Hand-over from the visit to a national wheelchair loan service. It owns its power chairs, lends them out and pays for every repair. It wants a powered leg rest for narrow chairs: one unit in the middle that lifts both legs and lengthens as it rises, supplied without footplates and pads. They need 2,000 a year at about €550 each, with tooling spread over three years.

- **Chair:** the seat frame takes four M8 screws, 152 mm across by 25.4 mm front to back. The knee lies 150 mm above that face and 85 mm in front of the pattern's centre.
- **Movement:** the legs turn through at least 70 degrees, in 25 s or less. The distance from knee to footplate may change by 15 mm at most.
- **Loads:** legs of 24 kg, taken at the footplate mount. For spasms, at least 250 N m about the unit's own pivot over the whole travel. It must hold when the control is released. People step on the lowered footplates: 1,334 N along their mounting face, 100 mm in front of it.
- **Footplate hanger:** four M6 screws, 66 mm across by 127 mm along, in three heights 25.4 mm apart.
- **Calf pads:** one M6 screw and 120 N each; at least 140 mm of height and 60 mm of depth adjustment.
- **Room when lowered, lead excepted:** 460 mm below the seat face, 170 mm front to back, 190 mm wide, 420 mm over the pad mounts. Mass 10.5 kg at most.
- **Supply:** 24 V, 7 A at most (170 W), from a 6.35 mm two-pole jack. The chair reverses the polarity and cuts the current.
- **Conditions:** IP44, up to 40 °C, a few strokes an hour.
- **Repair:** their workshops have hand tools and a bench press. Worn pivots or a dead motor must not cost them a new frame.

## Design

**The knee is not where the hinge is**

The seat frame leaves room for a hinge only under the seat. I put it 20.5 mm below the mounting face and 42 mm in front of the hole pattern's centre. The knee is then 170.5 mm above the hinge and 43 mm in front of it. The lowest footplate holes lie 344 mm below the hinge, 515 mm from the knee. If I swing a rigid leg rest up by 81 degrees, that distance falls to √(186² + 303²) = 356 mm, and the user's leg is 160 mm too long for it. So the platform has to travel while it swings.

A telescopic slide along the swinging beam could make up the length. But the raised leg lies well above the hinge, and a slide moves nothing toward it: the pads would end up about 120 mm under the calf. A slide's long running faces also wear in grit, and the owner pays for that.

I choose links instead. A channel carries footplates and pads, and hangs from the beam on a pair of levers (132.5 mm) and a pair of foot links (133.4 mm), nearly a parallelogram. A curved link on each side runs from the fixed mount, 50.5 mm from the hinge, to the lever's short arm of 38.7 mm. As the beam rises, the curved links turn the levers by 113 degrees. That carries the channel about 185 mm toward the foot and 120 mm toward the leg, with no second motor. Laid out in 10-degree steps, the footplate holes stay 514 to 520 mm from the knee. The channel loses about 4 degrees against the beam, which comes to rest a degree short of folded, so the legs turn about 76 degrees.

**Lifting**

The 24 kg rise by at most 0.45 m per radian of the beam's swing: 24 × 9.81 × 0.45 = 106 N m, and I estimate 20 N m more for the unit itself. The spasm case of 250 N m governs. A gearmotor on the hinge would carry it on its last wheel: 6.2 kN at the teeth of an 80 mm wheel. A push rod does it more cheaply. Its pins lie 92 and 351 mm from the hinge, which gives a lever of 70 mm at both ends of the travel and up to 92 mm between. At 4,000 N that is 280 N m or more.

The actuator is 285 mm between pins and has 120 mm of stroke. A 99 mm motor in line would make it 384 mm, and from the rear pin to the beam's end there are only 326 mm. So the motor lies beside the tube. It drives a 35:1 worm, a pair of equal mitre gears and a Tr12x3 screw: 4,200 / 35 × 3 = 360 mm/min, or 6 mm/s.

At a friction of 0.10 the screw needs 4,000 N × 5.25 mm × 0.196 = 4.1 N m. Through a worm of 70% efficiency that is 4.1 / 35 / 0.7 = 0.17 N m, and I allow 0.19 N m with mitres and bearings. The motor gives 0.3 N m at 7 A.

A double-row angular bearing takes both push and pull. Push goes into the housing's shoulder and its cast-on rear eye. Pull goes through a steel retainer and the tube holder into three long M4 screws. Two of them lie opposite each other and take nearly all of it: 4,000 / 2 / 8.8 = 227 MPa.

**Stepping and spasms on the lowered platform**

Here the pivots carry most. The stepping load acts 116.5 mm in front of the channel's pivots, and the foot links' line passes 37.4 mm from the lever's pivots. The foot links carry 1,334 × 116.5 / 37.4 = 4.2 kN. A spasm is worse: 250 N m is 725 N at the footplate mount, 0.345 m from the hinge, and that lies 300 mm below the lever's pivots. The links then carry 725 × 300 / 37.4 = 5.8 kN, or 2.9 kN each. A channel pin overhangs its wall by 12 mm to the link's middle: 2,900 × 12 / 96 = 363 MPa on its 10 mm journal. I make these pins of 42CrMo4. A pivot bar in the beam overhangs only 7 mm, but its end is tapped, and at the levers the curved links add 0.4 kN: 3,300 × 7 / 84 = 275 MPa, and cold-drawn free-cutting steel of this size yields at about 375 MPa.

**Pieces and processes at 2,000 a year**

The beam is a solid 25 × 35 mm steel bar. A tube with 3 mm walls would be strong enough and save 1.6 kg, but each pivot bar would need a sleeve welded in. The price decides: one sawn bar with three cross bores. With the rod pushing 56 mm off its middle, it sees 4,000 × 56 / 3,646 = 61 MPa.

Links, levers, lugs and mount plates are laser-cut, because flat plate needs no tooling. Bores that must line up are reamed after welding. Welded journals are stainless, since they can't be plated.

The channel is one aluminium extrusion that provides the trough for beam and links, closed side cells for the pins, and the calf slots; the side parts are then milled to length. Housing, gear case and the calf bases, arms and discs are die-cast in A380. Over three years 6,000 units share those dies, and the dies form ribs, serrations and cored screw holes that would otherwise be machined. Worm wheel, mitres, bearings, most bushes and the motor are catalogue parts.

Each calf arm is 70 mm long and clamps on a serrated base in the side slot. Swinging it forward sets the depth in steps of 7.5 degrees. The pad's 120 N puts 8.4 N m on the teeth, 630 N at their mean radius, so the setting doesn't rely on friction alone.

**Wires**

The coiled lead runs under a tie on the motor and over the gear case to a sealed plug. Four cores pass a grommet into the tube holder and reach a narrow board that slides in grooves of the guide tube. Two micro switches there, pressed by the nut, switch only the gates of two MOSFETs; each MOSFET stops one direction and lets the motor back away. The motor's current doesn't pass through the switch contacts.

**Building and repairing it**

Mount and beam are welded, reamed and coated. The anchor bar, whose ends carry the curved links, is pressed into a tube in the mount: if its journals were welded on, a worn one would cost a mount. Then the hinge pin joins mount and beam. Links go on from the sides with washers and M6 screws. The channel is offered up, and its four pins are pushed in from the sides to a step and held by set screws. An M5 screw pulls them out again. The actuator goes in last, on two clipped pins. All link bushes press out, and so do the anchor bar and the beam's pivot bars once the links are off. A worn link stud costs its curved link, not the frame. The motor comes off with two screws once its plug, the tie and the lead's socket, which is stuck to it, are free. Guide tube and holder are bonded and are changed as a pair.

**Check against the brief**

- Seat pattern 152 × 25.4 mm for M8, hanger pattern 66 × 127 mm with three heights 25.4 mm apart, 7 mm slots for the pads' M6 screws, 6.35 mm jack: met.
- Leg angle: met, about 76 degrees. Knee to footplate: met, about 6 mm of change.
- Time: met, 120 / 6 = 20 s, and 23 s at the motor's full torque.
- Legs of 24 kg: met, 126 N m against 280 N m. 250 N m: not shown on the beam, where the 280 N m at the raised end of the travel shrink to 260 N m under the unit's own weight, before pivot friction. Missed at the footplate mount over about the lowest 18 degrees. The worst place is 5 degrees above the bottom, where it moves 0.52 m per radian at 0.35 m from the hinge: 305 × 0.35 / 0.52 = 205 N m. If grease ages to a friction of 0.12, I estimate 0.28 N m at the motor, which leaves little. Before release the actuator must therefore be rated for 1.1 × 4,000 × 250 / 205 = 5,400 N; the tenth is my allowance for friction in the link pivots. That also gives the beam 5,400 × 0.07 = 378 N m. With aged grease that takes 0.28 × 5.4 / 4 = 0.38 N m, more than the motor gives, so motor and worm ratio have to be worked out again within 25 s and 7 A, brake included.
- Holding: missed. There is no brake. The screw locks above a friction of about 0.09 and I count on 0.10, so vibration matters. Raised legs can't depend on that: before release the motor needs a spring-applied brake that holds them without counting on the screw's friction. It adds length, current and cost, and must be slimmer than the motor, because the right lever's head swings past close to the motor's free end. Its torque, length and current have to be worked out together with the motor.
- Stepping load: met by calculation; the pivots are sized for the harder spasm case, 363 MPa in the channel pins. Quenched and tempered, 42CrMo4 yields at 750 MPa or more; that condition still has to be added to the pins' material.
- Calf pads: 120 N met at the teeth by calculation (630 N on 48 roots of 1.55 × 2.6 mm is 3 MPa, and A380 yields at about 160 MPa), the rest to be tested; height 157 mm and depth 70 mm, met.
- Room: 410 mm long, about 150 mm deep, 166 mm wide, 376 mm over the pad mounts: met.
- Mass: estimated at 9.3 kg, to be weighed. Brake and stronger motor must share the 1.2 kg that are left. The solid beam is 2.6 kg of the 9.3 kg.
- 24 V, 7 A: met by the actuator as drawn, with 0.19 N m of the motor's 0.3 N m; the chair's controller sets the limit. Current and time stay open for the 5,400 N actuator.
- IP44: to be tested. Rod wiper, gasket, O-ring, grommet and sealant are there for it.
- 40 °C: to be tested. At 7 A one MOSFET's body diode turns 4.4 W into heat, and I estimate 125 °C at its junction after one stroke. Copper on the board's back spreads it.
- Repair: met for bushes, channel pins, hinge pin, pivot bars, anchor bar and motor.
- €550: not costed. Parts, assembly and each unit's share of the tooling have to be priced before release, new motor and brake included.

The model doesn't have the changes needed before release yet: it still has the 4,000 N actuator with its present motor and worm, and no brake.

design.py (build123d, millimetres) builds the pieces and their assembly, and ends with product, the parts list, where each made piece names the folder of its shop programs. Its other words: bodies: what moves as one, the first standing still; joins: how the copies of a body hold; joints: a tree, each at 0 in the pose drawn; loose: taken away before the rest moves; stops: copies that meet at the end of a range; loops: pins that close a linkage; couples: gears, screws, belts and cables; followers: pushed along until they touch; cables: drawn only; order: each copy with the way it comes from, and how far; show: about six seconds of the product at work; stands: false if it is held, hung or bolted down; mounted: what a wall, door or bench holds; part_of: the larger machine; yearly: how many are made in a year; spec: the ratings, loads, sizes and flows of such a product; drives: what moves each axis; tools: tool points with their payload. Part 1 of 3:

FILE: design.py
import math

from build123d import *


# Power foot platform of a wheelchair. The actuator swings the beam about the hinge; the curved links turn the levers,
# and levers and foot links carry the channel forward and toward the foot.
# Pairs (u, w) are measured from the hinge: u along the beam toward the seat, w toward the actuator.
# Sizes that end in _OUT or _IN are measured sideways from the middle plane.
RIGHT, LEFT = SIDES = (-1, 1)
HINGE_Z, BEAM_TILT, LIFT = 23, 4, 81  # it comes to rest a degree short of folded, and swings 80
ANCHOR, KNUCKLE, FULCRUM, FOOT_PIVOT = (-29.5, 41), (-212, 15.5), (-176.5, 0), (-377, 0)
REAR_PIN, FRONT_PIN = (-62.5, 68), (-347, 56)
PRESS, PLAY, FLOAT, LEAD_IN = 0.04, 0.06, 0.2, 0.5
SIDE_FLOAT = 0.5  # beside rolled plate, welds and powder coat

# Seat mount
CROSS, CROSS_WALL, CROSS_R, CROSS_OUT, CROSS_AT = 25, 3, 4, 70, (2, 35.5)
SHROUD_HOLES = 26
BLOCK_L, BLOCK_T, BLOCK_H, BLOCK_R, BLOCK_AT = 35, 12, 38, 3, (3, 42)
SEAT_HOLES, SEAT_THREAD = 25.4, 18  # M8
FORK_IN, FORK_T, CLEVIS_R = 13, 4, 11
CLEVIS_SHOULDER, CLEVIS_TOE, TIE_HOLE, TIE_HOLE_D = -19, (4, 54), (-30.5, 73.5), 5
CLEVIS_JAW, CLEVIS_CHIN = 5, -14  # the jaw under the cross tube
EAR_IN, EAR_T, EAR_R = 50, 5, 12
ANCHOR_D, ANCHOR_PRESS = 22, 0.02  # its bar is ground for H7/p6
ANCHOR_WAIST = (16, 12)  # diameter and half length; the raised actuator's shoulder lies in it
WELD, ROUND_WELD, ANCHOR_SEAM = 4, 3, (-90, 150)  # legs of the fillets; the arc that the clevis plate saddles

# Beam
BEAM_W, BEAM_H, BEAM_R, BEAM_NOSE, BEAM_FOOT, NOSE_CHAMFER = 35, 25, 1, 15, -389, 6
HINGE_TUBE_D, HINGE_PIN_D, HINGE_BUSH_L = 19, 12, 12
LUG_R, LUG_HEEL = 13, (-381, 37)
LUG_WINDOW = [(-366, 17.5), (-349, 17.5), (-349, 41), (-356, 42), (-366, 30)]
BAR_D, BAR_OUT, BAR_PRESS, BAR_COLLAR_D = 14, 20.5, 0.036, 17  # ground for H7/s6

# Links
JOURNAL, BUSH_WALL, BUSH_FLANGE_D = 10, 1, 18
BUSH_SEAT = JOURNAL + 2 * BUSH_WALL
THICK_T, THIN_T, LINK_R, CURVED_R, LAP_R = 12, 5, 9.5, 11, 29
THICK_IN = BAR_OUT + BUSH_WALL
THICK_OUT = THICK_IN + THICK_T
CURVED_IN = THICK_OUT - 2 * THIN_T - BUSH_WALL
CURVED_BACK = [(-64, 49.5, 40), (-104, 26.5, 40), (-158, 29, 150)]
CURVED_BELLY = [(-188, 12, 20), (-160, 12.5, 100), (-96, 9.5, 25), (-64, 26, 25)]
LEVER_NECK = (-9, LINK_R, 20)
WASHER_D, WASHER_T, STUD_HEAD = 18, 1.6, 2  # ISO 7093 M6

# Channel: x from its knee end, z from its front face
CHANNEL_X, CHANNEL_Z, CHANNEL_H, CHANNEL_WALL = -21, 8, 32, 2.5
TROUGH_IN, TROUGH_OUT, CELL_IN, CELL_OUT, RAIL_OUT = 39.5, 43.5, 62, 71, 83
TROUGH_L, CELL_L, RAIL_L = 340, 252, 193
SLOT_Z, SLOT_W, SLOT_ROOM, LIP = 16.5, 11.5, 22, 3  # room behind the lips
RAIL_RISE, RAIL_R = 2, 2
PORT, PORT_D = (67, 14), 2.5
LINK_PIVOT = -224
LEVER_PIVOT, FLOOR_T = -23, 3
PIN_SHANK, PIN_SHANK_LEAD, PIN_GROOVE, PULLER_L = 11, 0.2, (8, 2.3), 8
TAIL_BORE = 10.1  # the thin acetal bush closes to the journal's size as it is pressed into its link
PIN_SCREW_D, PIN_SCREW_PITCH, PIN_SCREW_L, PIN_SCREW_DOG = 3, 0.5, 12, (2, 1.75)  # ISO 4028 M3, 1.5 d from both faces of the cell's outer wall
HANGER_PITCH, HANGER_SETTINGS, HANGER_SPAN, HANGER_FIRST, HANGER_OUT = 25.4, 3, 5, -325, 33  # the footplate hanger's two pairs of M6 straddle the foot links' pivots
CAP_T, CAP_WALL = 5.5, 2

# Calf fittings
CALF_X, ARM_L, CALF_TRAVEL, CALF_SWING, CALF_TILT = -73.5, 70, (-100, 57.5), 90, 15
BASE_L, BASE_H, BASE_T, BASE_BOSS, TONGUE = 34, 29, 3, 2.5, 2
HUB_D, HUB_T, WELL_D, WELL_DEPTH, WAIST, WEB_T, ARM_SET, ARM_FACE = 30, 9, 18, 4.7, 17, 6, 5, 3
SERRATIONS, SERRATION_H, SERRATION_W, SERRATION_R = 48, 0.8, 1.55, (12, 14.6)
PILOT_D, PILOT_L, NIPPLE_D, NIPPLE_L = 13, 3.3, 18, 4
DISC_T, PEG_D, PEG_AT = 6, 3, 11.5
SLOT_NUT = (32, 20, 8)
BRACKET_T, BRACKET_R, BRACKET_W, BRACKET_L, BRACKET_TOP, BRACKET_RIM, BRACKET_NOSE = 2.5, 3, 39, 89, 19, 13, 21
PAD_SLOT, PAD_SLOT_W = (14, 81), 7
SHOULDER_D, SHOULDER_L, SHOULDER_THREAD_L, SHOULDER_HEAD = 12, 10, 12, (18, 9)  # M10
COLLAR_D, COLLAR_T, WAVE_WASHER = 17, 4, (13, 24, 0.5)  # DIN 137 M12

# Actuator: x from the rear pin, negative toward the foot
EYE_D, EYE_TIP, EYE_CHAMFER = 25, 14, 3
EYE_BACK, EYE_STUD, EYE_STUD_L, SHIM_T = 13, 14, 16, 0.5  # the rod's eye, M14x1; its shim is peeled until the tight eye lies square
PIN_HEAD_D, PIN_HEAD_T, PIN_NECK_D, PIN_NECK_L, CLIP_GROOVE, CLIP_T = 15, 2.5, 12, 5, 8, 1  # DIN 6799 8
HOUSING_D, HOUSING_REAR, HOUSING_FRONT, SHOULDER_R, BLEND_R = 51, -20, -105, 7, 5
GEAR_X, GEAR_TILT = -41, 14.5
GEAR_ROOM_D, SEAT_D, SEAT_X, MOUTH_CHAMFER = 42, 46, -67, 0.7
NECK_D, PLATE_D, PLATE_IN, PLATE_OUT = 35, 62, 28, 33
MITRE_M, MITRE_Z, MITRE_BACK, MITRE_PIN, SHAFT_D, CROSS_PIN = 1.5, 16, 24, 18, 8, 3
THRUST_BEARING, SHAFT_BEARING = (10, 30, 14), (8, 22, 7)  # 3200 and 608
SHAFT_BUSH, SHAFT_BUSH_AT, SHAFT_END_ROOM = (4, 5.5, 6), -15.2, 0.5  # ISO 3547; carries the cross shaft beyond its mitre gear, in the housing's far rib
RIB_IN, RIB_R, FAR_RIB_R = 14.5, 3.8, 0.8  # the far rib's crest is flat for the bush
LOCK_NUT, RETAINER_T, RETAINER_BORE = (16, 5), 3, 25  # ISO 4035 M10x1
BEARING_X = GEAR_X - MITRE_BACK - LOCK_NUT[1] - 1
RETAINER_X = BEARING_X - THRUST_BEARING[2]
HOLDER_X, HOLDER_FRONT = RETAINER_X - RETAINER_T, -118
BOLT_R, BOLT_ANGLES, BOLT_L, BOLT_HOLE, BOLT_SEAL = 18.9, (0, 114, 180), 60, 4.3, (4.3, 7, 1)  # M4
BOLT_PILOT, BOLT_PILOT_L = 3.9, 10.5  # cored in the ribs, 3.65 halfway along the thread that a DIN 7500 M4 forms
DOWEL_ANGLE, DOWEL_D, DOWEL_L, DOWEL_PROUD = 270, 3, 30, 4
O_RING, O_RING_X, O_GROOVE = (43, 1.5), -100, (43.7, 2)
TUBE, TUBE_WALL, TUBE_R, TUBE_DROP, TUBE_REAR, TUBE_FRONT = 30, 2, 3.5, 2.5, -103, -267
SET_X, SET_TURN, SET_L = -90, 12, 2.5  # M4
LOCK_X, LOCK_L = -111, 5  # M4
GROMMET_R, GROMMET_ANGLE, GROMMET_D, GROMMET_L, WIRE_HOLE, CORE_PITCH = 18.2, 72, 7, 8, 5, 2.2
GUIDE_T, GUIDE_L, GUIDE_PILOT, GUIDE_SCREW, GUIDE_SCREW_BACK, WIPER_D, WIPER_T = 3.5, 8, 8.1, 8, 3.2, 21.5, 2
SCREW_D, SCREW_PITCH, SCREW_START, SCREW_END, SCREW_NECK_D, SCREW_COLLAR_D = 12, 3, -101, -246, 8.4, 14  # Tr12x3
NUT_X, NUT_L, NUT_SOCKET, NUT_CAM, NUT_SOLE, RAMP, RAMP_LAND = -104, 30, 12, (6.5, -6.3), -10.5, (3.4, 1.7), 0.15
ROD_D, ROD_BORE, ROD_THREAD, ROD_THREAD_L = 18, 13, 16, 9  # M16x1; the shoulder takes the push, and a pull of 4000 N shears the 7 turns at 20 MPa
BOARD_T, BOARD_W, BOARD_GAP, BOARD_LEDGE = 1, 27.1, 1.3, 0.8
SWITCH, SWITCH_OUT, SWITCH_PITCH, PLUNGER_D, PLUNGER_AT, SWITCH_TRAVEL = (13.3, 5.3, 6.5), 9.85, 4.4, 2.4, 3, 1.4
TRIP_ON_RAMP, COAST = 1.4, (4, 0.4)  # a switch opens this far up the ramp, and so far before the low and the high end of the stroke
HEADER, HEADER_AT, HEADER_PITCH, LEG_D, LEG_L = (7.4, 6.6, 10), (-96, -10.4), 3, 0.8, 1.8
LEAD_SOCKET, LEAD_SOCKET_AT, PLUG_NOSE, PLUG_BODY = (11, 9, 24), (9, -42), 7, 7.5

# Gear case: x along the worm, y toward it, z outward from the middle plane
WORM_M, WHEEL_Z, WORM_D, WORM_L, WORM_Y, WORM_OUT, WHEEL_W = 1.25, 35, 10, 24, 27.1, 47.5, 9
CASE_D, CASE_WALL, CASE_IN, CASE_OUT, SPIGOT_D = 59, 2.5, 38, 57.5, 28
TROUGH_X, TROUGH_TOP, WORM_BOSS_D, WORM_BOSS_X = (-17, 21), 36.5, 13, 29
COVER_T, GASKET_T, GASKET_GAP, COVER_SCREW_R, COVER_SCREWS, COVER_EAR_D = 1.5, 0.5, 0.4, 33, (28, -31, 208), 10
CASE_SCREW_R, CASE_SCREWS = 21.5, (15, 135, 255)
WHEEL_BORE, KEY, KEY_DEPTH, WHEEL_CLIP, BOSS_SHANK = 14, (4, 4, 8), 2.5, (12, 23, 1.3), 8  # DIN 6885
HUB_KEYWAY = KEY[0] + PLAY  # D10 on the h9 key, the sliding fit of DIN 6885: 0.03 to 0.11 of play
MOTOR_D, MOTOR_FLATS, MOTOR_X, MOTOR_L, BRUSH_CAP, MOTOR_FLANGE, MOTOR_PILOT, MOTOR_SHAFT = 46, 34, -33.5, 99, 7, 3.5, 14, 6
MOTOR_SCREWS = [(-12.5, 0), (9, 14.5)]
WORM_TIP_D, WORM_BUSH_D, WORM_BUSH_SEAT, WORM_BUSH_FLANGE, WORM_THRUST = 4, 9, 19, (11.5, 2.5), (4, 9, 4)  # F4-9M
BOSS_LUG, BOSS_NOTCH, BOSS_RIB = (5, 8.3), (2.6, 6.8, 0.8), 1.5
MOTOR_PLUG = (7, 4, 6)
TIE_X, TIE_W, TIE_T = -82, 3.6, 1.1
LEAD_D, CORE_D, SLEEVE_D, COIL_R, COILS = 4.5, 1.6, 6.4, 11.5, 11
DRAFT = 1.5

# Sizes that follow
SLOPE = math.tan(math.radians(DRAFT))
PIN_SPAN = math.dist(REAR_PIN, FRONT_PIN)
ACTUATOR_TILT = math.degrees(math.asin((REAR_PIN[1] - FRONT_PIN[1]) / PIN_SPAN))
STROKE = (Vector(FRONT_PIN).rotate(Axis.Z, LIFT) - Vector(REAR_PIN)).length - PIN_SPAN
WORM_LEAD_ANGLE = math.degrees(math.asin(WORM_M / WORM_D))
WHEEL_D = WORM_M * WHEEL_Z / math.cos(math.radians(WORM_LEAD_ANGLE))
ROD_L = PIN_SPAN - EYE_BACK - SHIM_T + NUT_X - NUT_L
BOARD_X = HOLDER_X - FLOAT
BOARD_L = BOARD_X - TUBE_FRONT - GUIDE_L - FLOAT
PLUNGERS = (NUT_X - TRIP_ON_RAMP - COAST[0], NUT_X - NUT_L - round(STROKE, 1) + TRIP_ON_RAMP + COAST[1])
SWITCHES = (PLUNGERS[0] - PLUNGER_AT, PLUNGERS[1] + PLUNGER_AT)
HEADER_LEGS = [(a * HEADER_PITCH / 2, b * HEADER_PITCH / 2) for a, b in ((-1, -1), (-1, 1), (1, 1), (1, -1))]
SWITCH_LEGS = [(k * SWITCH_PITCH, 0) for k in (-1, 0, 1)]
CASE_FLOOR = CASE_IN + CASE_WALL
SHAFT_BUSH_FLOOR = SHAFT_BUSH_AT - SHAFT_BUSH[2]
CALF_Z = CHANNEL_Z + SLOT_Z
BASE_TOP = BASE_T + BASE_BOSS
ARM_OUT = BASE_TOP + SERRATION_H
DISC_OUT = ARM_OUT + ARM_FACE + SERRATION_H
SHOULDER_OUT = ARM_OUT + ARM_FACE + NIPPLE_L
UP = (Align.CENTER, Align.CENTER, Align.MIN)


# Sketches and features that several pieces share

def polar(r, angle, centre=(0, 0)):
    return (centre[0] + r * math.cos(math.radians(angle)), centre[1] + r * math.sin(math.radians(angle)))


def less(a, b):
    return (a[0] - b[0], a[1] - b[1], *a[2:])


def on_beam(x):
    """(u, w) of the channel's pivot at x."""
    p = Vector(CHANNEL_X + x, CALF_Z - HINGE_Z).rotate(Axis.Z, BEAM_TILT)
    return (p.X, p.Y)


def outline(corners):
    """A face through corners (x, y) or (x, y, fillet radius)."""
    points, runs = [Vector(c[:2]) for c in corners], []
    for k, (corner, p) in enumerate(zip(corners, points)):
        if len(corner) == 2:
            runs.append([p])
            continue
        a, b = (points[k - 1] - p).normalized(), (points[(k + 1) % len(points)] - p).normalized()
        half, r = math.acos(a.dot(b)) / 2, corner[2]
        runs.append([p + a * (r / math.tan(half)), p + (a + b).normalized() * (r / math.sin(half) - r), p + b * (r / math.tan(half))])
    edges = []
    for run, after in zip(runs, runs[1:] + runs[:1]):
        if len(run) == 3:
            edges.append(Edge.make_three_point_arc(*run))
        edges.append(Edge.make_line(run[-1], after[0]))
    face = Face(Wire(edges))
    return face if face.normal_at().Z > 0 else -face


def tangent(centre, r, point, turn):
    """Where a line from the point touches the circle."""
    dx, dy = less(point[:2], centre)
    return polar(r, math.degrees(math.atan2(dy, dx) + turn * math.acos(r / math.hypot(dx, dy))), centre)


def turned(profile, at=Plane.XZ, mode=Mode.ADD):
    """Revolves corners (radius, height) about the plane's upright axis."""
    return revolve(at * outline(profile), Axis(at.origin, at.y_dir), mode=mode)


def disc(d, centre=(0, 0)):
    return Pos(*centre) * Face(Wire.make_circle(d / 2))


def rod(d, at, way, length):
    return Solid.make_cylinder(d / 2, length, Plane(at, z_dir=way))


def cone(d, at, way, length, slope=-SLOPE):
    return Solid.make_cone(d / 2, d / 2 + slope * length, length, Plane(at, z_dir=way))


def tapped(d, pitch, at, way, depth):
    """A blind thread with the drilled hole under it."""
    return rod(d, at, way, depth) + rod(d - pitch, at, way, depth + 3 * pitch)


def lead_in(d, at, way, width=LEAD_IN, slope=1.0):
    """The chamfer at the mouth of a bore."""
    return cone(d + 2 * width, at, way, width / slope, -slope)


def ring_profile(bore, outside, length, edge=0.0):
    a, b = bore / 2, outside / 2
    return [(a, 0), (b - edge, 0), (b, edge), (b, length - edge), (b - edge, length), (a, length)] if edge else [(a, 0), (b, 0), (b, length), (a, length)]


def make_ring(bore, outside, length, edge=0.0):
    with BuildPart() as ring:
        turned(ring_profile(bore, outside, length, edge))
    return ring.part


def involute(pitch_r, r, thickness):
    """Half the angle, in radians, that a 20 degree tooth spans at radius r."""
    base = pitch_r * math.cos(math.radians(20))
    roll = lambda radius: math.tan(a := math.acos(min(base / radius, 1))) - a
    return thickness / 2 / pitch_r + roll(pitch_r) - roll(r)


ALONG_X = Plane((0, 0, 0), x_dir=(0, 1, 0), z_dir=(0, 0, -1))


# Seat mount

def make_cross_tube():
    with BuildPart() as tube:
        with BuildSketch():
            RectangleRounded(CROSS, CROSS, CROSS_R)
            RectangleRounded(CROSS - 2 * CROSS_WALL, CROSS - 2 * CROSS_WALL, CROSS_R - CROSS_WALL, mode=Mode.SUBTRACT)
        extrude(amount=CROSS_OUT, both=True)
        add([rod(6, (CROSS / 2, 0, side * SHROUD_HOLES / 2), (-1, 0, 0), CROSS_WALL) for side in SIDES], mode=Mode.SUBTRACT)
    return tube.part


def make_end_block():
    with BuildPart() as block:
        with BuildSketch():
            RectangleRounded(BLOCK_L, BLOCK_T, BLOCK_R)
        extrude(amount=BLOCK_H / 2, both=True)
        add([tapped(8, 1.25, (BLOCK_L / 2, 0, side * SEAT_HOLES / 2), (-1, 0, 0), SEAT_THREAD) for side in SIDES], mode=Mode.SUBTRACT)
    return block.part


def make_clevis_plate():
    """Grips the cross tube on three sides, and saddles the anchor tube."""
    top, bottom, heel = REAR_PIN[1] + CLEVIS_R, REAR_PIN[1] - CLEVIS_R, ANCHOR[0] - ANCHOR_D / 2 - 1.5
    face, sole, under, toe = CROSS_AT[0] - CROSS / 2, CROSS_AT[1] + CROSS / 2, CROSS_AT[1] - CROSS / 2 - FLOAT, CLEVIS_TOE[0]
    with BuildPart() as plate:
        with BuildSketch():
            add(outline([(REAR_PIN[0], top), (REAR_PIN[0], bottom), (heel, bottom, 4), (heel, ANCHOR[1] + 4), ANCHOR, (ANCHOR[0], under + 3, 2),
                         (CLEVIS_CHIN, under - CLEVIS_JAW, 10), (toe, under - CLEVIS_JAW, 2), (toe, under), (face, under, CROSS_R),
                         (face, sole, CROSS_R), (toe, sole), (*CLEVIS_TOE, 4), (CLEVIS_SHOULDER, top, 10)]))
            add(disc(2 * CLEVIS_R, REAR_PIN))
            add([disc(JOURNAL, REAR_PIN), disc(TIE_HOLE_D, TIE_HOLE), disc(ANCHOR_D + FLOAT, ANCHOR)], mode=Mode.SUBTRACT)
        extrude(amount=FORK_T)
    return plate.part


def make_tube_bead(reach):
    """A fillet weld round the cross tube, from its -x side to x = reach."""
    with BuildPart() as bead:
        add(drafted(oblong(CROSS + 2 * WELD, CROSS + 2 * WELD, CROSS_R + WELD), 0, WELD - 0.3, 45))
        extrude(outline(oblong(CROSS, CROSS, CROSS_R)), WELD, mode=Mode.SUBTRACT)
        split(bisect_by=Plane.YZ.offset(reach), keep=Keep.BOTTOM)
    return bead.part


def make_round_bead(d, arc=360):
    """A fillet weld round a bar, centred on +x."""
    r = d / 2
    section = Plane.XZ.rotated((0, 0, -arc / 2)) * outline([(r, 0), (r + ROUND_WELD, 0), (r + 0.6 * ROUND_WELD, 0.6 * ROUND_WELD, ROUND_WELD), (r, ROUND_WELD)])
    with BuildPart() as bead:
        revolve(section, Axis.Z, arc)
    return bead.part


def make_hinge_ear():
    top = CROSS_AT[1] - CROSS / 2
    corners = [(CROSS_AT[0] + side * (EAR_R - 1), top) for side in SIDES]
    with BuildPart() as ear:
        with BuildSketch():
            add(outline([corners[1], corners[0], tangent((0, 0), EAR_R, corners[0], 1), tangent((0, 0), EAR_R, corners[1], -1)]))
            Circle(EAR_R)
            Circle(HINGE_PIN_D / 2, mode=Mode.SUBTRACT)
        extrude(amount=EAR_T)
    return ear.part


def bar_profile(d, out, link):
    """One half of a bar with a journal for a link and its bush at each end."""
    j, end = (JOURNAL - PLAY) / 2, out + BUSH_WALL + link + SIDE_FLOAT
    return [(j - LEAD_IN, end), (j, end - LEAD_IN), (j, out), (d / 2 - LEAD_IN, out), (d / 2, out - LEAD_IN)]


ANCHOR_OUT = CURVED_IN - BUSH_WALL
ANCHOR_BAR = [*bar_profile(JOURNAL, ANCHOR_OUT, THIN_T)[:3], ((JOURNAL + ANCHOR_PRESS) / 2, ANCHOR_OUT - 0.3)]
PIVOT_BAR = bar_profile(BAR_D + BAR_PRESS, BAR_OUT, THICK_T)
PIVOT_COLLAR = [*bar_profile(BAR_COLLAR_D, BAR_OUT, THICK_T), (BAR_COLLAR_D / 2, BEAM_W / 2), (PIVOT_BAR[-1][0], BEAM_W / 2)]
HINGE_PIN = [((HINGE_PIN_D - PLAY) / 2 - LEAD_IN, EAR_IN + EAR_T - 0.1), ((HINGE_PIN_D - PLAY) / 2, EAR_IN + EAR_T - 0.1 - LEAD_IN)]


def make_bar(half, thread, pitch, other=None):
    end = half[0][1]
    with BuildPart() as bar:
        turned([(0, end), *half, *[(r, -z) for r, z in (other or half)[::-1]], (0, -end)])
        add([tapped(thread, pitch, (0, 0, side * end), (0, 0, -side), 2 * thread + 2) for side in SIDES], mode=Mode.SUBTRACT)
    return bar.part


def make_anchor_tube():
    r, (d, waist) = ANCHOR_D / 2, ANCHOR_WAIST
    half = [(r - LEAD_IN, ANCHOR_OUT), (r, ANCHOR_OUT - LEAD_IN), (r, waist), (d / 2, waist)]
    return make_bored([*half, *[(x, -z) for x, z in half[::-1]]], JOURNAL)


def make_anchor_bar():
    """Pressed into its tube, so that worn journals don't cost a mount."""
    return make_bar(ANCHOR_BAR, 6, 1)


def make_hinge_pin():
    return make_bar(HINGE_PIN, 8, 1.25)


# Beam and links

def make_pivot_bar():
    """Pressed into the beam up to its collar."""
    return make_bar(PIVOT_COLLAR, 6, 1, PIVOT_BAR)


def make_beam():
    with BuildPart() as beam:
        with BuildSketch(Plane.YZ.offset(BEAM_FOOT)):
            RectangleRounded(BEAM_H, BEAM_W, BEAM_R)
        extrude(amount=BEAM_NOSE - BEAM_FOOT)
        with BuildSketch():
            for side in SIDES:
                add(outline([(BEAM_NOSE, side * BEAM_H / 2), (BEAM_NOSE - NOSE_CHAMFER, side * BEAM_H / 2), (BEAM_NOSE, side * (BEAM_H / 2 - NOSE_CHAMFER))]))
            add([disc(HINGE_TUBE_D), disc(BAR_D, FULCRUM), disc(BAR_D, FOOT_PIVOT)])
        extrude(amount=BEAM_W, both=True, mode=Mode.SUBTRACT)
    return beam.part


HINGE_TUBE_OUT = EAR_IN - BUSH_WALL - SIDE_FLOAT


def make_hinge_tube():
    return make_ring(HINGE_PIN_D + 2 * BUSH_WALL, HINGE_TUBE_D, 2 * HINGE_TUBE_OUT)


def make_lug():
    front = FRONT_PIN[0] + LUG_R
    with BuildPart() as lug:
        with BuildSketch():
            corners = [(front, BEAM_H / 2), (front, FRONT_PIN[1]), tangent(FRONT_PIN, LUG_R, LUG_HEEL, -1), (*LUG_HEEL, 4), (LUG_HEEL[0], BEAM_H / 2 + 7), (LUG_HEEL[0] + 5, BEAM_H / 2)]
            add(outline([less(c, FRONT_PIN) for c in corners]))
            Circle(LUG_R)
            Circle(JOURNAL / 2, mode=Mode.SUBTRACT)
            add(outline([(*less(c, FRONT_PIN), 3) for c in LUG_WINDOW]), mode=Mode.SUBTRACT)
        extrude(amount=FORK_T)
    return lug.part


def make_curved_link():
    """Dips under the actuator's gear case."""
    corners = [tangent(ANCHOR, CURVED_R, CURVED_BACK[0], -1), *CURVED_BACK, tangent(KNUCKLE, LINK_R, CURVED_BACK[-1], 1),
               tangent(KNUCKLE, LINK_R, CURVED_BELLY[0], -1), *CURVED_BELLY, tangent(ANCHOR, CURVED_R, CURVED_BELLY[-1], 1)]
    with BuildPart() as link:
        with BuildSketch():
            add(outline([less(c, ANCHOR) for c in corners]))
            add([disc(2 * CURVED_R), disc(2 * LINK_R, less(KNUCKLE, ANCHOR))])
            add([disc(BUSH_SEAT), disc(JOURNAL, less(KNUCKLE, ANCHOR))], mode=Mode.SUBTRACT)
        extrude(amount=THIN_T)
    return link.part


LEVER_HEAD, LEVER_TAIL = less(KNUCKLE, FULCRUM), less(on_beam(LEVER_PIVOT), FULCRUM)
LINK_TAIL = less(on_beam(LINK_PIVOT), FOOT_PIVOT)


def lever_blank():
    lean = math.degrees(math.atan2(LEVER_TAIL[1], LEVER_TAIL[0]))
    heel = (-3, -LINK_R - 1, 10)
    with BuildSketch() as blank:
        add(outline([polar(LINK_R, lean + 90, LEVER_TAIL), LEVER_NECK, tangent(LEVER_HEAD, LINK_R + 1, LEVER_NECK, 1),
                     tangent(LEVER_HEAD, LINK_R + 1, heel, -1), heel, tangent(LEVER_TAIL, LINK_R, heel, 1)]))
        add([disc(2 * LINK_R, LEVER_TAIL), disc(2 * LINK_R + 2, LEVER_HEAD)])
    return blank.sketch


def make_right_lever():
    """Its head is halved on the inner side, where the curved link lies."""
    with BuildPart() as lever:
        extrude(lever_blank(), THICK_T)
        extrude(disc(2 * LAP_R, LEVER_HEAD), THICK_T - THIN_T, mode=Mode.SUBTRACT)
        extrude([disc(BUSH_SEAT), disc(BUSH_SEAT, LEVER_HEAD), disc(BUSH_SEAT, LEVER_TAIL)], THICK_T, mode=Mode.SUBTRACT)
    return lever.part


def make_left_lever():
    right = make_right_lever()
    with BuildPart() as lever:
        mirror(right, Plane.XY.offset(THICK_T / 2))
    return lever.part


def make_foot_link():
    length = math.hypot(*LINK_TAIL)
    with BuildPart() as link:
        with BuildSketch():
            with Locations((length / 2, 0)):
                SlotCenterToCenter(length, 2 * LINK_R)
            add([disc(BUSH_SEAT), disc(BUSH_SEAT, (length, 0))], mode=Mode.SUBTRACT)
        extrude(amount=THICK_T)
    return link.part


STUD_L = THICK_OUT + SIDE_FLOAT - CURVED_IN
LINK_STUD = [((JOURNAL - PLAY) / 2 - LEAD_IN, STUD_L), ((JOURNAL - PLAY) / 2, STUD_L - LEAD_IN), ((JOURNAL - PLAY) / 2, THIN_T),
             ((JOURNAL + PRESS) / 2, THIN_T - 0.3), ((JOURNAL + PRESS) / 2, 0), (WASHER_D / 2, 0), (WASHER_D / 2, -STUD_HEAD)]


def make_bored(profile, bore):
    """A round piece from its outside, end to end, and a through hole."""
    with BuildPart() as piece:
        turned([(bore / 2, profile[0][1]), *profile, (bore / 2, profile[-1][1])])
    return piece.part


def make_link_stud():
    return make_bored(LINK_STUD, 6)


# Channel

CHANNEL_PIN_L, PIN_STEP, PIN_SCREW_OUT = CELL_OUT - THICK_IN, TROUGH_OUT - THICK_IN, (CELL_IN + CELL_OUT) / 2
PIN_SCREWS = [(x, side * PIN_SCREW_OUT) for side in SIDES for x in (LEVER_PIVOT, LINK_PIVOT)]


def channel_pin_profile():
    r, shank = (JOURNAL - PLAY) / 2, (PIN_SHANK - PLAY) / 2
    a, b = (PIN_SCREW_OUT - THICK_IN + side * PIN_GROOVE[1] / 2 for side in SIDES)
    return [(r - LEAD_IN, 0), (r, LEAD_IN), (r, PIN_STEP), (shank - PIN_SHANK_LEAD, PIN_STEP), (shank, PIN_STEP + LEAD_IN), (shank, a),
            (PIN_GROOVE[0] / 2, a), (PIN_GROOVE[0] / 2, b), (shank, b), (shank, CHANNEL_PIN_L - LEAD_IN), (shank - LEAD_IN, CHANNEL_PIN_L)]


def make_channel_pin():
    """Lies in both walls of the cell and carries a link on its inner end. Its shoulder stops on the inner wall,
    the set screw's dog stands in its groove, and an M5 screw pulls it out."""
    with BuildPart() as channel_pin:
        turned([(0, 0), *channel_pin_profile(), (0, CHANNEL_PIN_L)])
        add(tapped(5, 0.8, (0, 0, CHANNEL_PIN_L), (0, 0, -1), PULLER_L), mode=Mode.SUBTRACT)
    return channel_pin.part


TAIL_FLANGE, TAIL_R = TROUGH_IN - THICK_OUT - SIDE_FLOAT, BUSH_SEAT / 2 + PRESS
TAIL_BUSH = [(TAIL_R - 0.3, THICK_T - 0.5), (TAIL_R, THICK_T - 1), (TAIL_R, 0), (BUSH_FLANGE_D / 2, 0), (BUSH_FLANGE_D / 2, -TAIL_FLANGE)]


def make_tail_bush():
    """Its thick flange keeps the link off the trough's wall."""
    return make_bored(TAIL_BUSH, TAIL_BORE)


def channel_section():
    """A trough for beam and links; on each side a closed cell, a screw port and a T-slot."""
    w = CHANNEL_WALL
    with BuildSketch() as section:
        add(outline([(0, 0), (CELL_OUT, 0), (RAIL_OUT, RAIL_RISE, RAIL_R), (RAIL_OUT, CHANNEL_H, RAIL_R), (TROUGH_IN, CHANNEL_H, 0.5), (TROUGH_IN, FLOOR_T, 1), (0, FLOOR_T)]))
        with Locations(((TROUGH_OUT + CELL_IN) / 2, CHANNEL_H / 2)):
            RectangleRounded(CELL_IN - TROUGH_OUT, CHANNEL_H - 2 * w, 1, mode=Mode.SUBTRACT)
        with Locations(((CELL_OUT + RAIL_OUT - LIP) / 2, SLOT_Z)):
            RectangleRounded(RAIL_OUT - LIP - CELL_OUT, SLOT_ROOM, 0.5, mode=Mode.SUBTRACT)
        with Locations((RAIL_OUT - LIP / 2, SLOT_Z)):
            Rectangle(2 * LIP, SLOT_W, mode=Mode.SUBTRACT)
        with Locations(PORT):
            Circle(PORT_D / 2, mode=Mode.SUBTRACT)
        add(outline([PORT, *(polar(CELL_OUT - CELL_IN, a, PORT) for a in (150, 210))]), mode=Mode.SUBTRACT)
        mirror(about=Plane.YZ)
    return section.sketch


HANGER = [(HANGER_FIRST + (row + k) * HANGER_PITCH, side * HANGER_OUT) for side in SIDES for row in (0, HANGER_SPAN) for k in range(HANGER_SETTINGS)]


def make_channel():
    with BuildPart() as channel:
        extrude(Plane.YZ * channel_section(), TROUGH_L, dir=(-1, 0, 0))
        for side in SIDES:
            for length, out in ((RAIL_L, CELL_OUT), (CELL_L, TROUGH_OUT)):
                extrude(outline([(-length, side * out), (-length, side * 2 * RAIL_OUT), (-TROUGH_L, side * 2 * RAIL_OUT), (-TROUGH_L, side * out)]), CHANNEL_H, mode=Mode.SUBTRACT)
            for x in (LEVER_PIVOT, LINK_PIVOT):
                add([rod(d, (x, side * a, SLOT_Z), (0, side, 0), b + 1 - a) for d, a, b in ((JOURNAL, TROUGH_IN, TROUGH_OUT), (PIN_SHANK, CELL_IN - 1, CELL_OUT))], mode=Mode.SUBTRACT)
        add([rod(3, (0, side * PORT[0], PORT[1]), (-1, 0, 0), 11) for side in SIDES], mode=Mode.SUBTRACT)
        extrude([disc(6.6, p) for p in HANGER], FLOOR_T, mode=Mode.SUBTRACT)
        extrude([disc(PIN_SCREW_D, p) for p in PIN_SCREWS], SLOT_Z, mode=Mode.SUBTRACT)  # M3
    return channel.part


def drafted(corners, z0, z1, draft=DRAFT):
    """A prism that narrows from z0 to z1."""
    return Solid.extrude_taper(Pos(0, 0, z0) * (outline(corners) if z1 > z0 else -outline(corners)), (0, 0, z1 - z0), draft)


def cap_outline(inset):
    r = max(RAIL_R - inset, 0.8)
    return [(TROUGH_IN + inset, inset, 1), (CELL_OUT, inset, 20), (RAIL_OUT - inset, RAIL_RISE + inset, r), (RAIL_OUT - inset, CHANNEL_H - inset, r), (TROUGH_IN + inset, CHANNEL_H - inset, 1)]


def make_left_end_cap():
    """A shell with a screw well, and two pegs that stand in the channel's cell."""
    with BuildPart() as cap:
        add(drafted(cap_outline(0), 0, CAP_T))
        fillet(cap.faces().sort_by(Axis.Z)[-1].edges(), 0.8)
        add(drafted(cap_outline(CAP_WALL), 0, CAP_T - CAP_WALL), mode=Mode.SUBTRACT)
        add(cone(9.4, (*PORT, 0), (0, 0, 1), CAP_T - 1, SLOPE))
        for z in (CHANNEL_WALL + 2.2, CHANNEL_H - CHANNEL_WALL - 2.2):
            add(cone(4, (TROUGH_OUT + 2.2, z, -3), (0, 0, 1), CAP_T + 2, SLOPE))
            add(drafted([(TROUGH_OUT + 2.2 + a, z + b) for a, b in ((-1.6, -3.2), (1.6, -3.2), (1.6, 3.2), (-1.6, 3.2))], CAP_T - 1, 0.5))
        add(Pos((CELL_OUT + RAIL_OUT - LIP) / 2, SLOT_Z) * drafted(oblong(1.4, 16, 0.5), CAP_T - 1, 0))  # stops the slot nut
        add([cone(6.4, (*PORT, CAP_T), (0, 0, -1), CAP_WALL), cone(3.4, (*PORT, 0), (0, 0, 1), CAP_T)], mode=Mode.SUBTRACT)
    return cap.part


def make_right_end_cap():
    left = make_left_end_cap()
    with BuildPart() as cap:
        mirror(left, Plane.YZ)
    return cap.part


# Calf fittings: z outward from the channel's side

def serrations(x, z, way, half_step=False):
    """A ring of teeth that stand on the face at z and point along way."""
    w, (inner, outer) = SERRATION_W / 2, SERRATION_R
    tooth = Solid.extrude(Plane.YZ.offset(inner) * outline([(-w, 0), (w, 0), (0.1, way * (SERRATION_H - 0.1)), (-0.1, way * (SERRATION_H - 0.1))]), (outer - inner, 0, 0))
    return [Pos(x, 0, z) * Rot(0, 0, (k + half_step / 2) * 360 / SERRATIONS) * tooth for k in range(SERRATIONS)]


def oblong(length, width, r):
    return [(a * length / 2, b * width / 2, r) for a, b in ((-1, -1), (1, -1), (1, 1), (-1, 1))]


def make_slot_nut():
    with BuildPart() as nut:
        Box(*SLOT_NUT, align=UP)
        Hole(4)
    return nut.part


def make_calf_base():
    with BuildPart() as base:
        add(drafted(oblong(BASE_L, BASE_H, 3), 0, BASE_T))
        fillet(base.faces().sort_by(Axis.Z)[-1].edges(), 0.8)
        add(drafted(oblong(BASE_L - 4, SLOT_W - FLOAT, 1), 0, -TONGUE))
        add(cone(HUB_D + 0.3, (0, 0, 0), (0, 0, 1), BASE_TOP))
        add(serrations(0, BASE_TOP, 1))
        add(cone(PILOT_D + 0.3, (0, 0, BASE_TOP), (0, 0, -1), PILOT_L - 0.5), mode=Mode.SUBTRACT)
        add([cone(8.8, (0, 0, BASE_TOP), (0, 0, -1), BASE_TOP), drafted(oblong(10, 14, 1), -TONGUE, 0)], mode=Mode.SUBTRACT)
    return base.part


ARM_BACK = -ARM_SET


def arm_web():
    waist = [(side * 8 - ARM_L / 2, WAIST / 2, 25) for side in (1, -1)]
    edge = [tangent((0, 0), HUB_D / 2 - 0.6, waist[0], -1), *waist, tangent((-ARM_L, 0), HUB_D / 2 - 0.6, waist[1], 1)]
    corners = edge + [(c[0], -c[1], *c[2:]) for c in edge[::-1]]
    return drafted(corners, ARM_FACE, ARM_BACK) + drafted(corners, ARM_FACE, WEB_T)


def calf_arm_casting():
    """The web steps toward the channel between the two hubs."""
    step, r = -ARM_L / 2, HUB_D / 2 + 0.15
    with BuildPart() as arm:
        add(arm_web())
        extrude(Plane.XZ * outline([(5, 0), (step + 3, 0), (step - 5, ARM_BACK), (5, ARM_BACK)]), HUB_D, both=True, mode=Mode.SUBTRACT)
        extrude(Plane.XZ * outline([(step + 1, WEB_T), (step - 7, WEB_T - ARM_SET), (-ARM_L - 5, WEB_T - ARM_SET), (-ARM_L - 5, WEB_T)]), HUB_D, both=True, mode=Mode.SUBTRACT)
        Hole(WELL_D / 2)
        turned([(4.3, -PILOT_L), (PILOT_D / 2 - 0.1, -PILOT_L), (PILOT_D / 2, 0), (r - SLOPE * ARM_FACE, 0), (r, ARM_FACE), (r - SLOPE * (HUB_T - ARM_FACE), HUB_T, 1.5),
                (WELL_D / 2, HUB_T), (WELL_D / 2 - 0.3, HUB_T - WELL_DEPTH, 0.8), (4.6, HUB_T - WELL_DEPTH)])
        add(cone(2 * r, (-ARM_L, 0, ARM_FACE), (0, 0, -1), ARM_FACE - ARM_BACK))
        add(cone(NIPPLE_D, (-ARM_L, 0, ARM_FACE), (0, 0, 1), NIPPLE_L))
        add([cone(7.4, (-ARM_L, 0, ARM_FACE), (0, 0, way), HUB_T, SLOPE) for way in SIDES], mode=Mode.SUBTRACT)
        add(serrations(0, 0, -1, True) + serrations(-ARM_L, ARM_FACE, 1))
    return arm.part


def make_calf_arm():
    casting = calf_arm_casting()
    with BuildPart() as arm:
        add(casting)
        with Locations((-ARM_L, 0)):
            Hole(5)  # M10
    return arm.part


DISC_WELL, SHOULDER_HOLE = NIPPLE_L - SERRATION_H + 0.3, SHOULDER_D + 0.3


def make_calf_disc():
    with BuildPart() as piece:
        turned([(SHOULDER_HOLE / 2 + 0.1, DISC_WELL), (NIPPLE_D / 2 + 0.1, DISC_WELL), (NIPPLE_D / 2 + 0.25, 0), (HUB_D / 2 + 0.15, 0), (HUB_D / 2 + 0.15 - SLOPE * DISC_T, DISC_T, 0.8), (SHOULDER_HOLE / 2, DISC_T)])
        add(serrations(0, 0, -1, True))
        add(cone(PEG_D, (0, PEG_AT, DISC_T), (0, 0, 1), BRACKET_T - 0.3))
    return piece.part


BEND_OUT = BRACKET_R + BRACKET_T
BEND_FLAT = math.pi / 2 * (BRACKET_R + 0.43 * BRACKET_T)
WEB_HALF = BRACKET_W / 2 - BEND_OUT
BLANK_HALF = WEB_HALF + BEND_FLAT + BRACKET_RIM - BEND_OUT
NOSE_R = (BLANK_HALF ** 2 + BRACKET_NOSE ** 2) / (2 * BRACKET_NOSE)
RELIEF = 1  # the rim is mitred at the bend and welded shut


def nose(across):
    """How far the blank's round end falls back at this distance from its middle."""
    return NOSE_R - math.sqrt(NOSE_R ** 2 - across ** 2)


def bracket_leg(length):
    """A shallow channel along +y whose rims run out in a round end."""
    start, rim = BEND_OUT + RELIEF, BRACKET_RIM - BEND_OUT
    corner = (WEB_HALF, BEND_OUT)
    with BuildPart() as leg:
        with BuildSketch(Plane.XZ.offset(-start)):
            with Locations(corner):
                Circle(BEND_OUT)
                Circle(BRACKET_R, mode=Mode.SUBTRACT)
                Rectangle(BEND_OUT, BEND_OUT, align=(Align.MIN, Align.MAX), mode=Mode.INTERSECT)
        extrude(amount=start - length)
        cuts = []
        for angle in range(-15, 120, 30):
            y = length - nose(WEB_HALF + BEND_FLAT * angle / 90)
            (x0, z0), (x1, z1) = (polar(r, angle - 90, corner) for r in (BRACKET_R - 1, BEND_OUT + 1))
            cuts.append(Wire.make_polygon([(x0, y, z0), (x1, y, z1), (x1, length + 1, z1), (x0, length + 1, z0)]))
        add(Solid.make_loft(cuts), mode=Mode.SUBTRACT)
        with BuildSketch(Plane.YZ.offset(BRACKET_W / 2)):
            add(outline([(start, BEND_OUT), (length - NOSE_R, BEND_OUT), (length - NOSE_R, BRACKET_RIM), (start + rim, BRACKET_RIM)]))
            add(disc(2 * NOSE_R, (length - NOSE_R, BRACKET_RIM - BLANK_HALF)) & outline([(length - NOSE_R, BEND_OUT), (length, BEND_OUT), (length, BRACKET_RIM), (length - NOSE_R, BRACKET_RIM)]))
        extrude(amount=-BRACKET_T)
        mirror(about=Plane.YZ)
        with BuildSketch():
            add([disc(2 * NOSE_R, (0, length - NOSE_R)), outline([(-NOSE_R, 0), (NOSE_R, 0), (NOSE_R, length - NOSE_R), (-NOSE_R, length - NOSE_R)])])
            add(outline([(-WEB_HALF, BEND_OUT), (WEB_HALF, BEND_OUT), (WEB_HALF, length + 1), (-WEB_HALF, length + 1)]), mode=Mode.INTERSECT)
        extrude(amount=BRACKET_T)
    return leg.part


def bracket_head_holes():
    with BuildSketch() as holes:
        Circle(SHOULDER_HOLE / 2)
        for middle in (90, 270):
            SlotArc(Edge.make_circle(PEG_AT, start_angle=middle - CALF_TILT + 1, end_angle=middle + CALF_TILT - 1), PEG_D + 0.4)
    return holes.sketch


def make_calf_bracket():
    arm, head, holes = bracket_leg(BRACKET_L), bracket_leg(CALF_Z + BRACKET_TOP), bracket_head_holes()
    with BuildPart() as bracket:
        with BuildSketch(Plane.YZ):
            with Locations((BEND_OUT, BEND_OUT)):
                Circle(BEND_OUT)
                Circle(BRACKET_R, mode=Mode.SUBTRACT)
                Rectangle(BEND_OUT, BEND_OUT, align=Align.MAX, mode=Mode.INTERSECT)
        extrude(amount=WEB_HALF, both=True)
        add([arm, Plane((0, 0, 0), x_dir=(-1, 0, 0), z_dir=(0, 1, 0)) * head])
        with BuildSketch(Plane.XZ):
            with Locations((0, CALF_Z)):
                add(holes)
        extrude(amount=-BRACKET_T, mode=Mode.SUBTRACT)
        with BuildSketch():
            with Locations((0, sum(PAD_SLOT) / 2)):
                SlotOverall(PAD_SLOT[1] - PAD_SLOT[0], PAD_SLOT_W, rotation=90)
        extrude(amount=BRACKET_T, mode=Mode.SUBTRACT)
    return bracket.part


# Actuator body

EYE = [(EYE_D / 2 - EYE_CHAMFER, EYE_TIP), (EYE_D / 2, EYE_TIP - EYE_CHAMFER), (EYE_D / 2, -EYE_BACK), (EYE_STUD / 2 - 0.8, -EYE_BACK), (EYE_STUD / 2 - 0.8, -EYE_BACK - 2),
       (EYE_STUD / 2, -EYE_BACK - 2), (EYE_STUD / 2, -EYE_BACK - EYE_STUD_L + 0.8), (EYE_STUD / 2 - 0.8, -EYE_BACK - EYE_STUD_L)]


def make_eye():
    with BuildPart() as eye:
        turned([(0, EYE[0][1]), *EYE, (0, EYE[-1][1])])
        with Locations(Plane.XZ):
            Hole(BUSH_SEAT / 2)
    return eye.part


PIN_GRIP = 2 * (FORK_IN + FORK_T) + SIDE_FLOAT


def pin_profile(neck):
    r, end = (JOURNAL - PLAY) / 2, PIN_GRIP + CLIP_T + 2.5
    under = [(PIN_NECK_D / 2, 0), (PIN_NECK_D / 2, -neck)] if neck else []
    return [(r - LEAD_IN, end), (r, end - LEAD_IN), (r, PIN_GRIP + CLIP_T + 0.05), (CLIP_GROOVE / 2, PIN_GRIP + CLIP_T + 0.05), (CLIP_GROOVE / 2, PIN_GRIP), (r, PIN_GRIP), (r, 0),
            *under, (PIN_HEAD_D / 2, -neck), (PIN_HEAD_D / 2, LEAD_IN - neck - PIN_HEAD_T), (PIN_HEAD_D / 2 - LEAD_IN, -neck - PIN_HEAD_T)]


def make_rear_pin():
    return make_bored(pin_profile(0), 0)


def make_front_pin():
    return make_bored(pin_profile(PIN_NECK_L), 0)


GEAR_PLANE = Plane(Pos(GEAR_X, 0, 0) * Rot(90, 0, 0) * Rot(0, 0, GEAR_TILT))
# Carrier, retainer, holder, tube, nut, guide and rod: z toward the foot, y up
AXIAL = Plane((0, 0, 0), x_dir=(0, -1, 0), z_dir=(-1, 0, 0))
# Three long screws clamp holder, retainer, bearing and carrier against the housing's shoulder and take the pull; a dowel clocks them all
BOLTS, DOWEL_AT, GROMMET_AT = [polar(BOLT_R, a) for a in BOLT_ANGLES], polar(BOLT_R, DOWEL_ANGLE), polar(GROMMET_R, GROMMET_ANGLE)
DOWEL_HOLE, MOUTH_SLOPE = DOWEL_D + 0.1, math.tan(math.radians(30))
SET_WAY = Vector(0, 0, 1).rotate(Axis.X, SET_TURN)
STOCK = 0.5
SCALLOP_AT, SCALLOP_D, SCALLOP_DEPTH = (-24, -35), 22, 2.3  # in the plate's back, for the anchor's washer when raised
EYE_HOLLOW = (6.2, 8.5)  # radius, and reach past the pin
WINDOW_R, WINDOW_ANGLES, WINDOW = 27.5, (10, -25), (2.5, 8)

def housing_cores():
    """What the die's slides form: the long bore with its ribs, their pilot holes and the hollow in the eye, and the bore toward the gear case."""
    room, floor, reach = GEAR_ROOM_D / 2, HOUSING_REAR - 4, 20
    seat, (hollow, end) = SEAT_D / 2 - 0.3, EYE_HOLLOW
    rib = lambda r: drafted([(RIB_IN, -4.3, r), (room + 3, -5.3), (room + 3, 5.3), (RIB_IN, 4.3, r)], -floor - 2, STOCK - SEAT_X, 1)
    with BuildPart() as main:
        turned([(0, end), (hollow, end, 1.5), (hollow + 2 * SLOPE * end, -end), (EYE_D / 2 - 3.8, floor, 4), (room - SLOPE * (floor - SEAT_X), floor, 4), (room, SEAT_X - STOCK), (seat - 0.8, SEAT_X - STOCK), (seat, HOUSING_FRONT),
                (seat, HOUSING_FRONT - reach), (0, HOUSING_FRONT - reach)], ALONG_X)
        add([AXIAL.location * Rot(0, 0, a) * rib(FAR_RIB_R if a == BOLT_ANGLES[-1] else RIB_R) for a in (*BOLT_ANGLES, DOWEL_ANGLE)], mode=Mode.SUBTRACT)
        add([AXIAL * cone(BOLT_PILOT, (*p, STOCK - SEAT_X), (0, 0, -1), BOLT_PILOT_L) for p in BOLTS])
    side = GEAR_PLANE * cone(SPIGOT_D - 0.6, (0, 0, PLATE_OUT), (0, 0, -1), PLATE_OUT - 10.5)
    return main.part, side


def housing_skin():
    """The rear eye is cast on."""
    r, crown = HOUSING_D / 2, EYE_TIP - 0.4
    with BuildPart() as skin:
        turned([(0, PLATE_IN), (PLATE_D / 2, PLATE_IN), (PLATE_D / 2, PLATE_OUT, 0.8), (0, PLATE_OUT)], Plane((GEAR_X, 0, 0), x_dir=(1, 0, 0), z_dir=(0, 0, -1)))
        back = [(-PLATE_IN, 0), (-PLATE_IN - 1.4, 40), (0, 40), (0, -40), (-PLATE_IN - 1.4, -40)]
        extrude(Plane.YZ.offset(GEAR_X) * outline(back), PLATE_D, both=True, mode=Mode.SUBTRACT)
        add(rod(SCALLOP_D, (SCALLOP_AT[0], -PLATE_IN - SCALLOP_DEPTH, SCALLOP_AT[1]), (0, 1, -SLOPE), 2 * SCALLOP_DEPTH), mode=Mode.SUBTRACT)
        add(rod(NECK_D, (GEAR_X, 0, 0), (0, -1, 0), PLATE_OUT - 1))
        turned([(0, EYE_TIP), (EYE_D / 2 - EYE_CHAMFER, crown), (EYE_D / 2, crown - EYE_CHAMFER), (EYE_D / 2, HOUSING_REAR + 1, BLEND_R), (r, HOUSING_REAR - 1, SHOULDER_R),
                (r, HOUSING_FRONT, 1), (0, HOUSING_FRONT)], ALONG_X)
        add([GEAR_PLANE.location * Rot(0, 0, a) * Pos(WINDOW_R, 0) * drafted(oblong(*WINDOW, 0.8), PLATE_OUT, PLATE_OUT - 3, 4) for a in WINDOW_ANGLES], mode=Mode.SUBTRACT)
    return skin.part


def make_housing():
    skin, cores, r, back = housing_skin(), housing_cores(), HOUSING_D / 2, (0, 0, -1)
    with BuildPart() as housing:
        add(skin)
        add(cores, mode=Mode.SUBTRACT)
        add(rod(BUSH_SEAT, (0, -EYE_D, 0), (0, 1, 0), 2 * EYE_D), mode=Mode.SUBTRACT)
        add([rod(SEAT_D, (SEAT_X, 0, 0), (-1, 0, 0), SEAT_X - HOUSING_FRONT), lead_in(SEAT_D, (HOUSING_FRONT, 0, 0), (1, 0, 0), MOUTH_CHAMFER, MOUTH_SLOPE)], mode=Mode.SUBTRACT)
        add([GEAR_PLANE * rod(SPIGOT_D, (0, 0, 10), (0, 0, 1), PLATE_OUT), GEAR_PLANE * lead_in(SPIGOT_D, (0, 0, PLATE_OUT), back)], mode=Mode.SUBTRACT)
        add([GEAR_PLANE * rod(SHAFT_BUSH[1], (0, 0, 0), back, -SHAFT_BUSH_FLOOR), GEAR_PLANE * rod(SHAFT_BUSH[1] - 0.2, (0, 0, 0), back, SHAFT_END_ROOM - SHAFT_BUSH_FLOOR),
             GEAR_PLANE * lead_in(SHAFT_BUSH[1], (0, 0, -RIB_IN), back, -SHAFT_BUSH_AT - RIB_IN)], mode=Mode.SUBTRACT)
        add([GEAR_PLANE * rod(4, (*polar(CASE_SCREW_R, a), r + 1), (0, 0, 1), 10) for a in CASE_SCREWS], mode=Mode.SUBTRACT)
        add(AXIAL * rod(DOWEL_HOLE, (*DOWEL_AT, -SEAT_X), back, DOWEL_PROUD + 1), mode=Mode.SUBTRACT)
        add([rod(4, (SET_X, 0, 0), SET_WAY, r + 1), rod(5, (GEAR_X, 0, 0), (0, 0, 1), r + 1)], mode=Mode.SUBTRACT)
    return housing.part


CARRIER_L = SEAT_X - RETAINER_X
FIT_D, CARRIER_SEAT = SEAT_D - PLAY, THRUST_BEARING[1] - 0.012  # N7


def make_bearing_carrier():
    """Passes the screw's push to the housing's shoulder."""
    seat, r, lip = CARRIER_SEAT / 2, FIT_D / 2, CARRIER_L - THRUST_BEARING[2]
    with BuildPart() as carrier:
        turned([(seat - 2.5, 0), (r - LEAD_IN, 0), (r, LEAD_IN), (r, CARRIER_L - LEAD_IN), (r - LEAD_IN, CARRIER_L), (seat + LEAD_IN, CARRIER_L),
                (seat, CARRIER_L - LEAD_IN), (seat, lip), (seat - 2.5, lip)])
        extrude([*[disc(BOLT_HOLE, p) for p in BOLTS], disc(DOWEL_D, DOWEL_AT)], CARRIER_L, mode=Mode.SUBTRACT)
    return carrier.part


def make_bearing_retainer():
    """Passes the screw's pull from the bearing's outer ring to the holder and its screws; notches pass screws and dowel."""
    with BuildPart() as retainer:
        with BuildSketch():
            Circle(SEAT_D / 2 - FLOAT)
            Circle(RETAINER_BORE / 2, mode=Mode.SUBTRACT)
            for a, width in (*[(a, BOLT_HOLE + FLOAT) for a in BOLT_ANGLES], (DOWEL_ANGLE, DOWEL_HOLE + FLOAT)):
                with Locations(polar(BOLT_R + 4, a)):
                    SlotCenterToCenter(8, width, rotation=a, mode=Mode.SUBTRACT)
        extrude(amount=RETAINER_T)
    return retainer.part


HOLDER_L, SOCKET_FLOOR = HOLDER_X - HOLDER_FRONT, HOLDER_X - TUBE_REAR
TUBE_IN = TUBE - 2 * TUBE_WALL
TUBE_FLOOR = -TUBE_DROP - TUBE_IN / 2
BOARD_Z = TUBE_FLOOR + BOARD_GAP
WIRE_ROOM = [(x, y, 3.2) for x, y in ((-TUBE / 2, TUBE_FLOOR), (TUBE / 2, TUBE_FLOOR), (TUBE / 2, 14.5), (4, 21.5), (-TUBE / 2, 4))]
HOLDER_DOWEL = DOWEL_L - DOWEL_PROUD - CARRIER_L - RETAINER_T + 1


def make_tube_holder():
    """The tube is bonded into its socket. Behind that lies the room for the board's plug, whose wires leave by the front face."""
    with BuildPart() as holder:
        turned(ring_profile(0, FIT_D, HOLDER_L, LEAD_IN))
        turned([(r, HOLDER_X - O_RING_X + z) for r, z in ((O_GROOVE[0] / 2, -O_GROOVE[1] / 2), (SEAT_D, -O_GROOVE[1] / 2), (SEAT_D, O_GROOVE[1] / 2), (O_GROOVE[0] / 2, O_GROOVE[1] / 2))],
               mode=Mode.SUBTRACT)
        with BuildSketch(Plane.XY.offset(SOCKET_FLOOR)):
            with Locations((0, -TUBE_DROP)):
                RectangleRounded(TUBE + FLOAT, TUBE + FLOAT, TUBE_R)
        extrude(amount=HOLDER_L, mode=Mode.SUBTRACT)
        mouth = TUBE + FLOAT + 2 * LEAD_IN
        add(Pos(0, -TUBE_DROP) * drafted(oblong(mouth, mouth, TUBE_R + LEAD_IN), HOLDER_L, HOLDER_L - LEAD_IN, 45), mode=Mode.SUBTRACT)
        extrude(outline(WIRE_ROOM), SOCKET_FLOOR + FLOAT, mode=Mode.SUBTRACT)
        extrude([disc(BOLT_HOLE, p) for p in BOLTS], HOLDER_L, mode=Mode.SUBTRACT)
        extrude(disc(DOWEL_HOLE, DOWEL_AT), HOLDER_DOWEL, mode=Mode.SUBTRACT)
        with Locations((*GROMMET_AT, HOLDER_L)):
            Hole(GROMMET_D / 2, GROMMET_L)
        with Locations((*GROMMET_AT, HOLDER_L - GROMMET_L)):
            CounterSinkHole(WIRE_HOLE / 2, GROMMET_D / 2, HOLDER_L - GROMMET_L - SOCKET_FLOOR, 118)
        add(rod(4, (0, 0, HOLDER_X - LOCK_X), (0, -1, 0), SEAT_D), mode=Mode.SUBTRACT)
    return holder.part


def tube_section():
    """The switch board slides in a groove in each wall, on two ledges that keep its legs off the floor."""
    with BuildSketch() as section:
        with Locations((0, -TUBE_DROP)):
            RectangleRounded(TUBE, TUBE, TUBE_R)
            RectangleRounded(TUBE_IN, TUBE_IN, 0.5, mode=Mode.SUBTRACT)
        with Locations([(side * TUBE_IN / 2, TUBE_FLOOR) for side in SIDES]):
            RectangleRounded(2 * BOARD_LEDGE, 2 * BOARD_GAP, 0.4)
        with Locations((0, BOARD_Z)):
            Rectangle(BOARD_W + 0.3, BOARD_T + FLOAT, align=(Align.CENTER, Align.MIN), mode=Mode.SUBTRACT)
    return section.sketch


TUBE_L = TUBE_REAR - TUBE_FRONT


def make_guide_tube():
    with BuildPart() as tube:
        extrude(tube_section(), TUBE_L)
        add(rod(3.2, (-GUIDE_SCREW, 0, TUBE_L - GUIDE_SCREW_BACK), (0, -1, 0), TUBE), mode=Mode.SUBTRACT)
    return tube.part


def guide_pilot():
    return cone(2.1, (-GUIDE_SCREW, TUBE_FLOOR + GUIDE_PILOT, -GUIDE_SCREW_BACK), (0, -1, 0), GUIDE_PILOT + 22, 0.012)


def make_rod_guide():
    drop = lambda corners: [(x, y - TUBE_DROP, r) for x, y, r in corners]
    outer, inner = (side * 2.9 - GUIDE_SCREW for side in SIDES)  # the screw's boss
    with BuildPart() as guide:
        add(drafted(drop(oblong(TUBE, TUBE, TUBE_R)), 0, GUIDE_T))
        fillet(guide.faces().sort_by(Axis.Z)[-1].edges(), 0.6)
        add(drafted(drop(oblong(TUBE_IN - 0.1, TUBE_IN - 0.1, 6)), 0, -GUIDE_L, 0.6))
        add([cone(ROD_D + 0.5, (0, 0, -GUIDE_L), (0, 0, 1), GUIDE_L + GUIDE_T, -0.011), rod(WIPER_D, (0, 0, GUIDE_T), (0, 0, -1), WIPER_T)], mode=Mode.SUBTRACT)
        pocket = drafted([(inner, -5, 0.8), (inner, TUBE_FLOOR + 2.2, 0.8), (11, TUBE_FLOOR + 2.2, 4), (11, -5, 0.8)], -GUIDE_L, 1, 0.7)
        add(pocket - cone(ROD_D + 3.8, (0, 0, -GUIDE_L), (0, 0, 1), GUIDE_L + 2, SLOPE), mode=Mode.SUBTRACT)
        add(drafted([(outer, -5, 0.8), (-TUBE / 2, -5), (-TUBE / 2, -TUBE), (outer, -TUBE)], -GUIDE_L, 0, 0.7), mode=Mode.SUBTRACT)
        add(guide_pilot(), mode=Mode.SUBTRACT)
    return guide.part
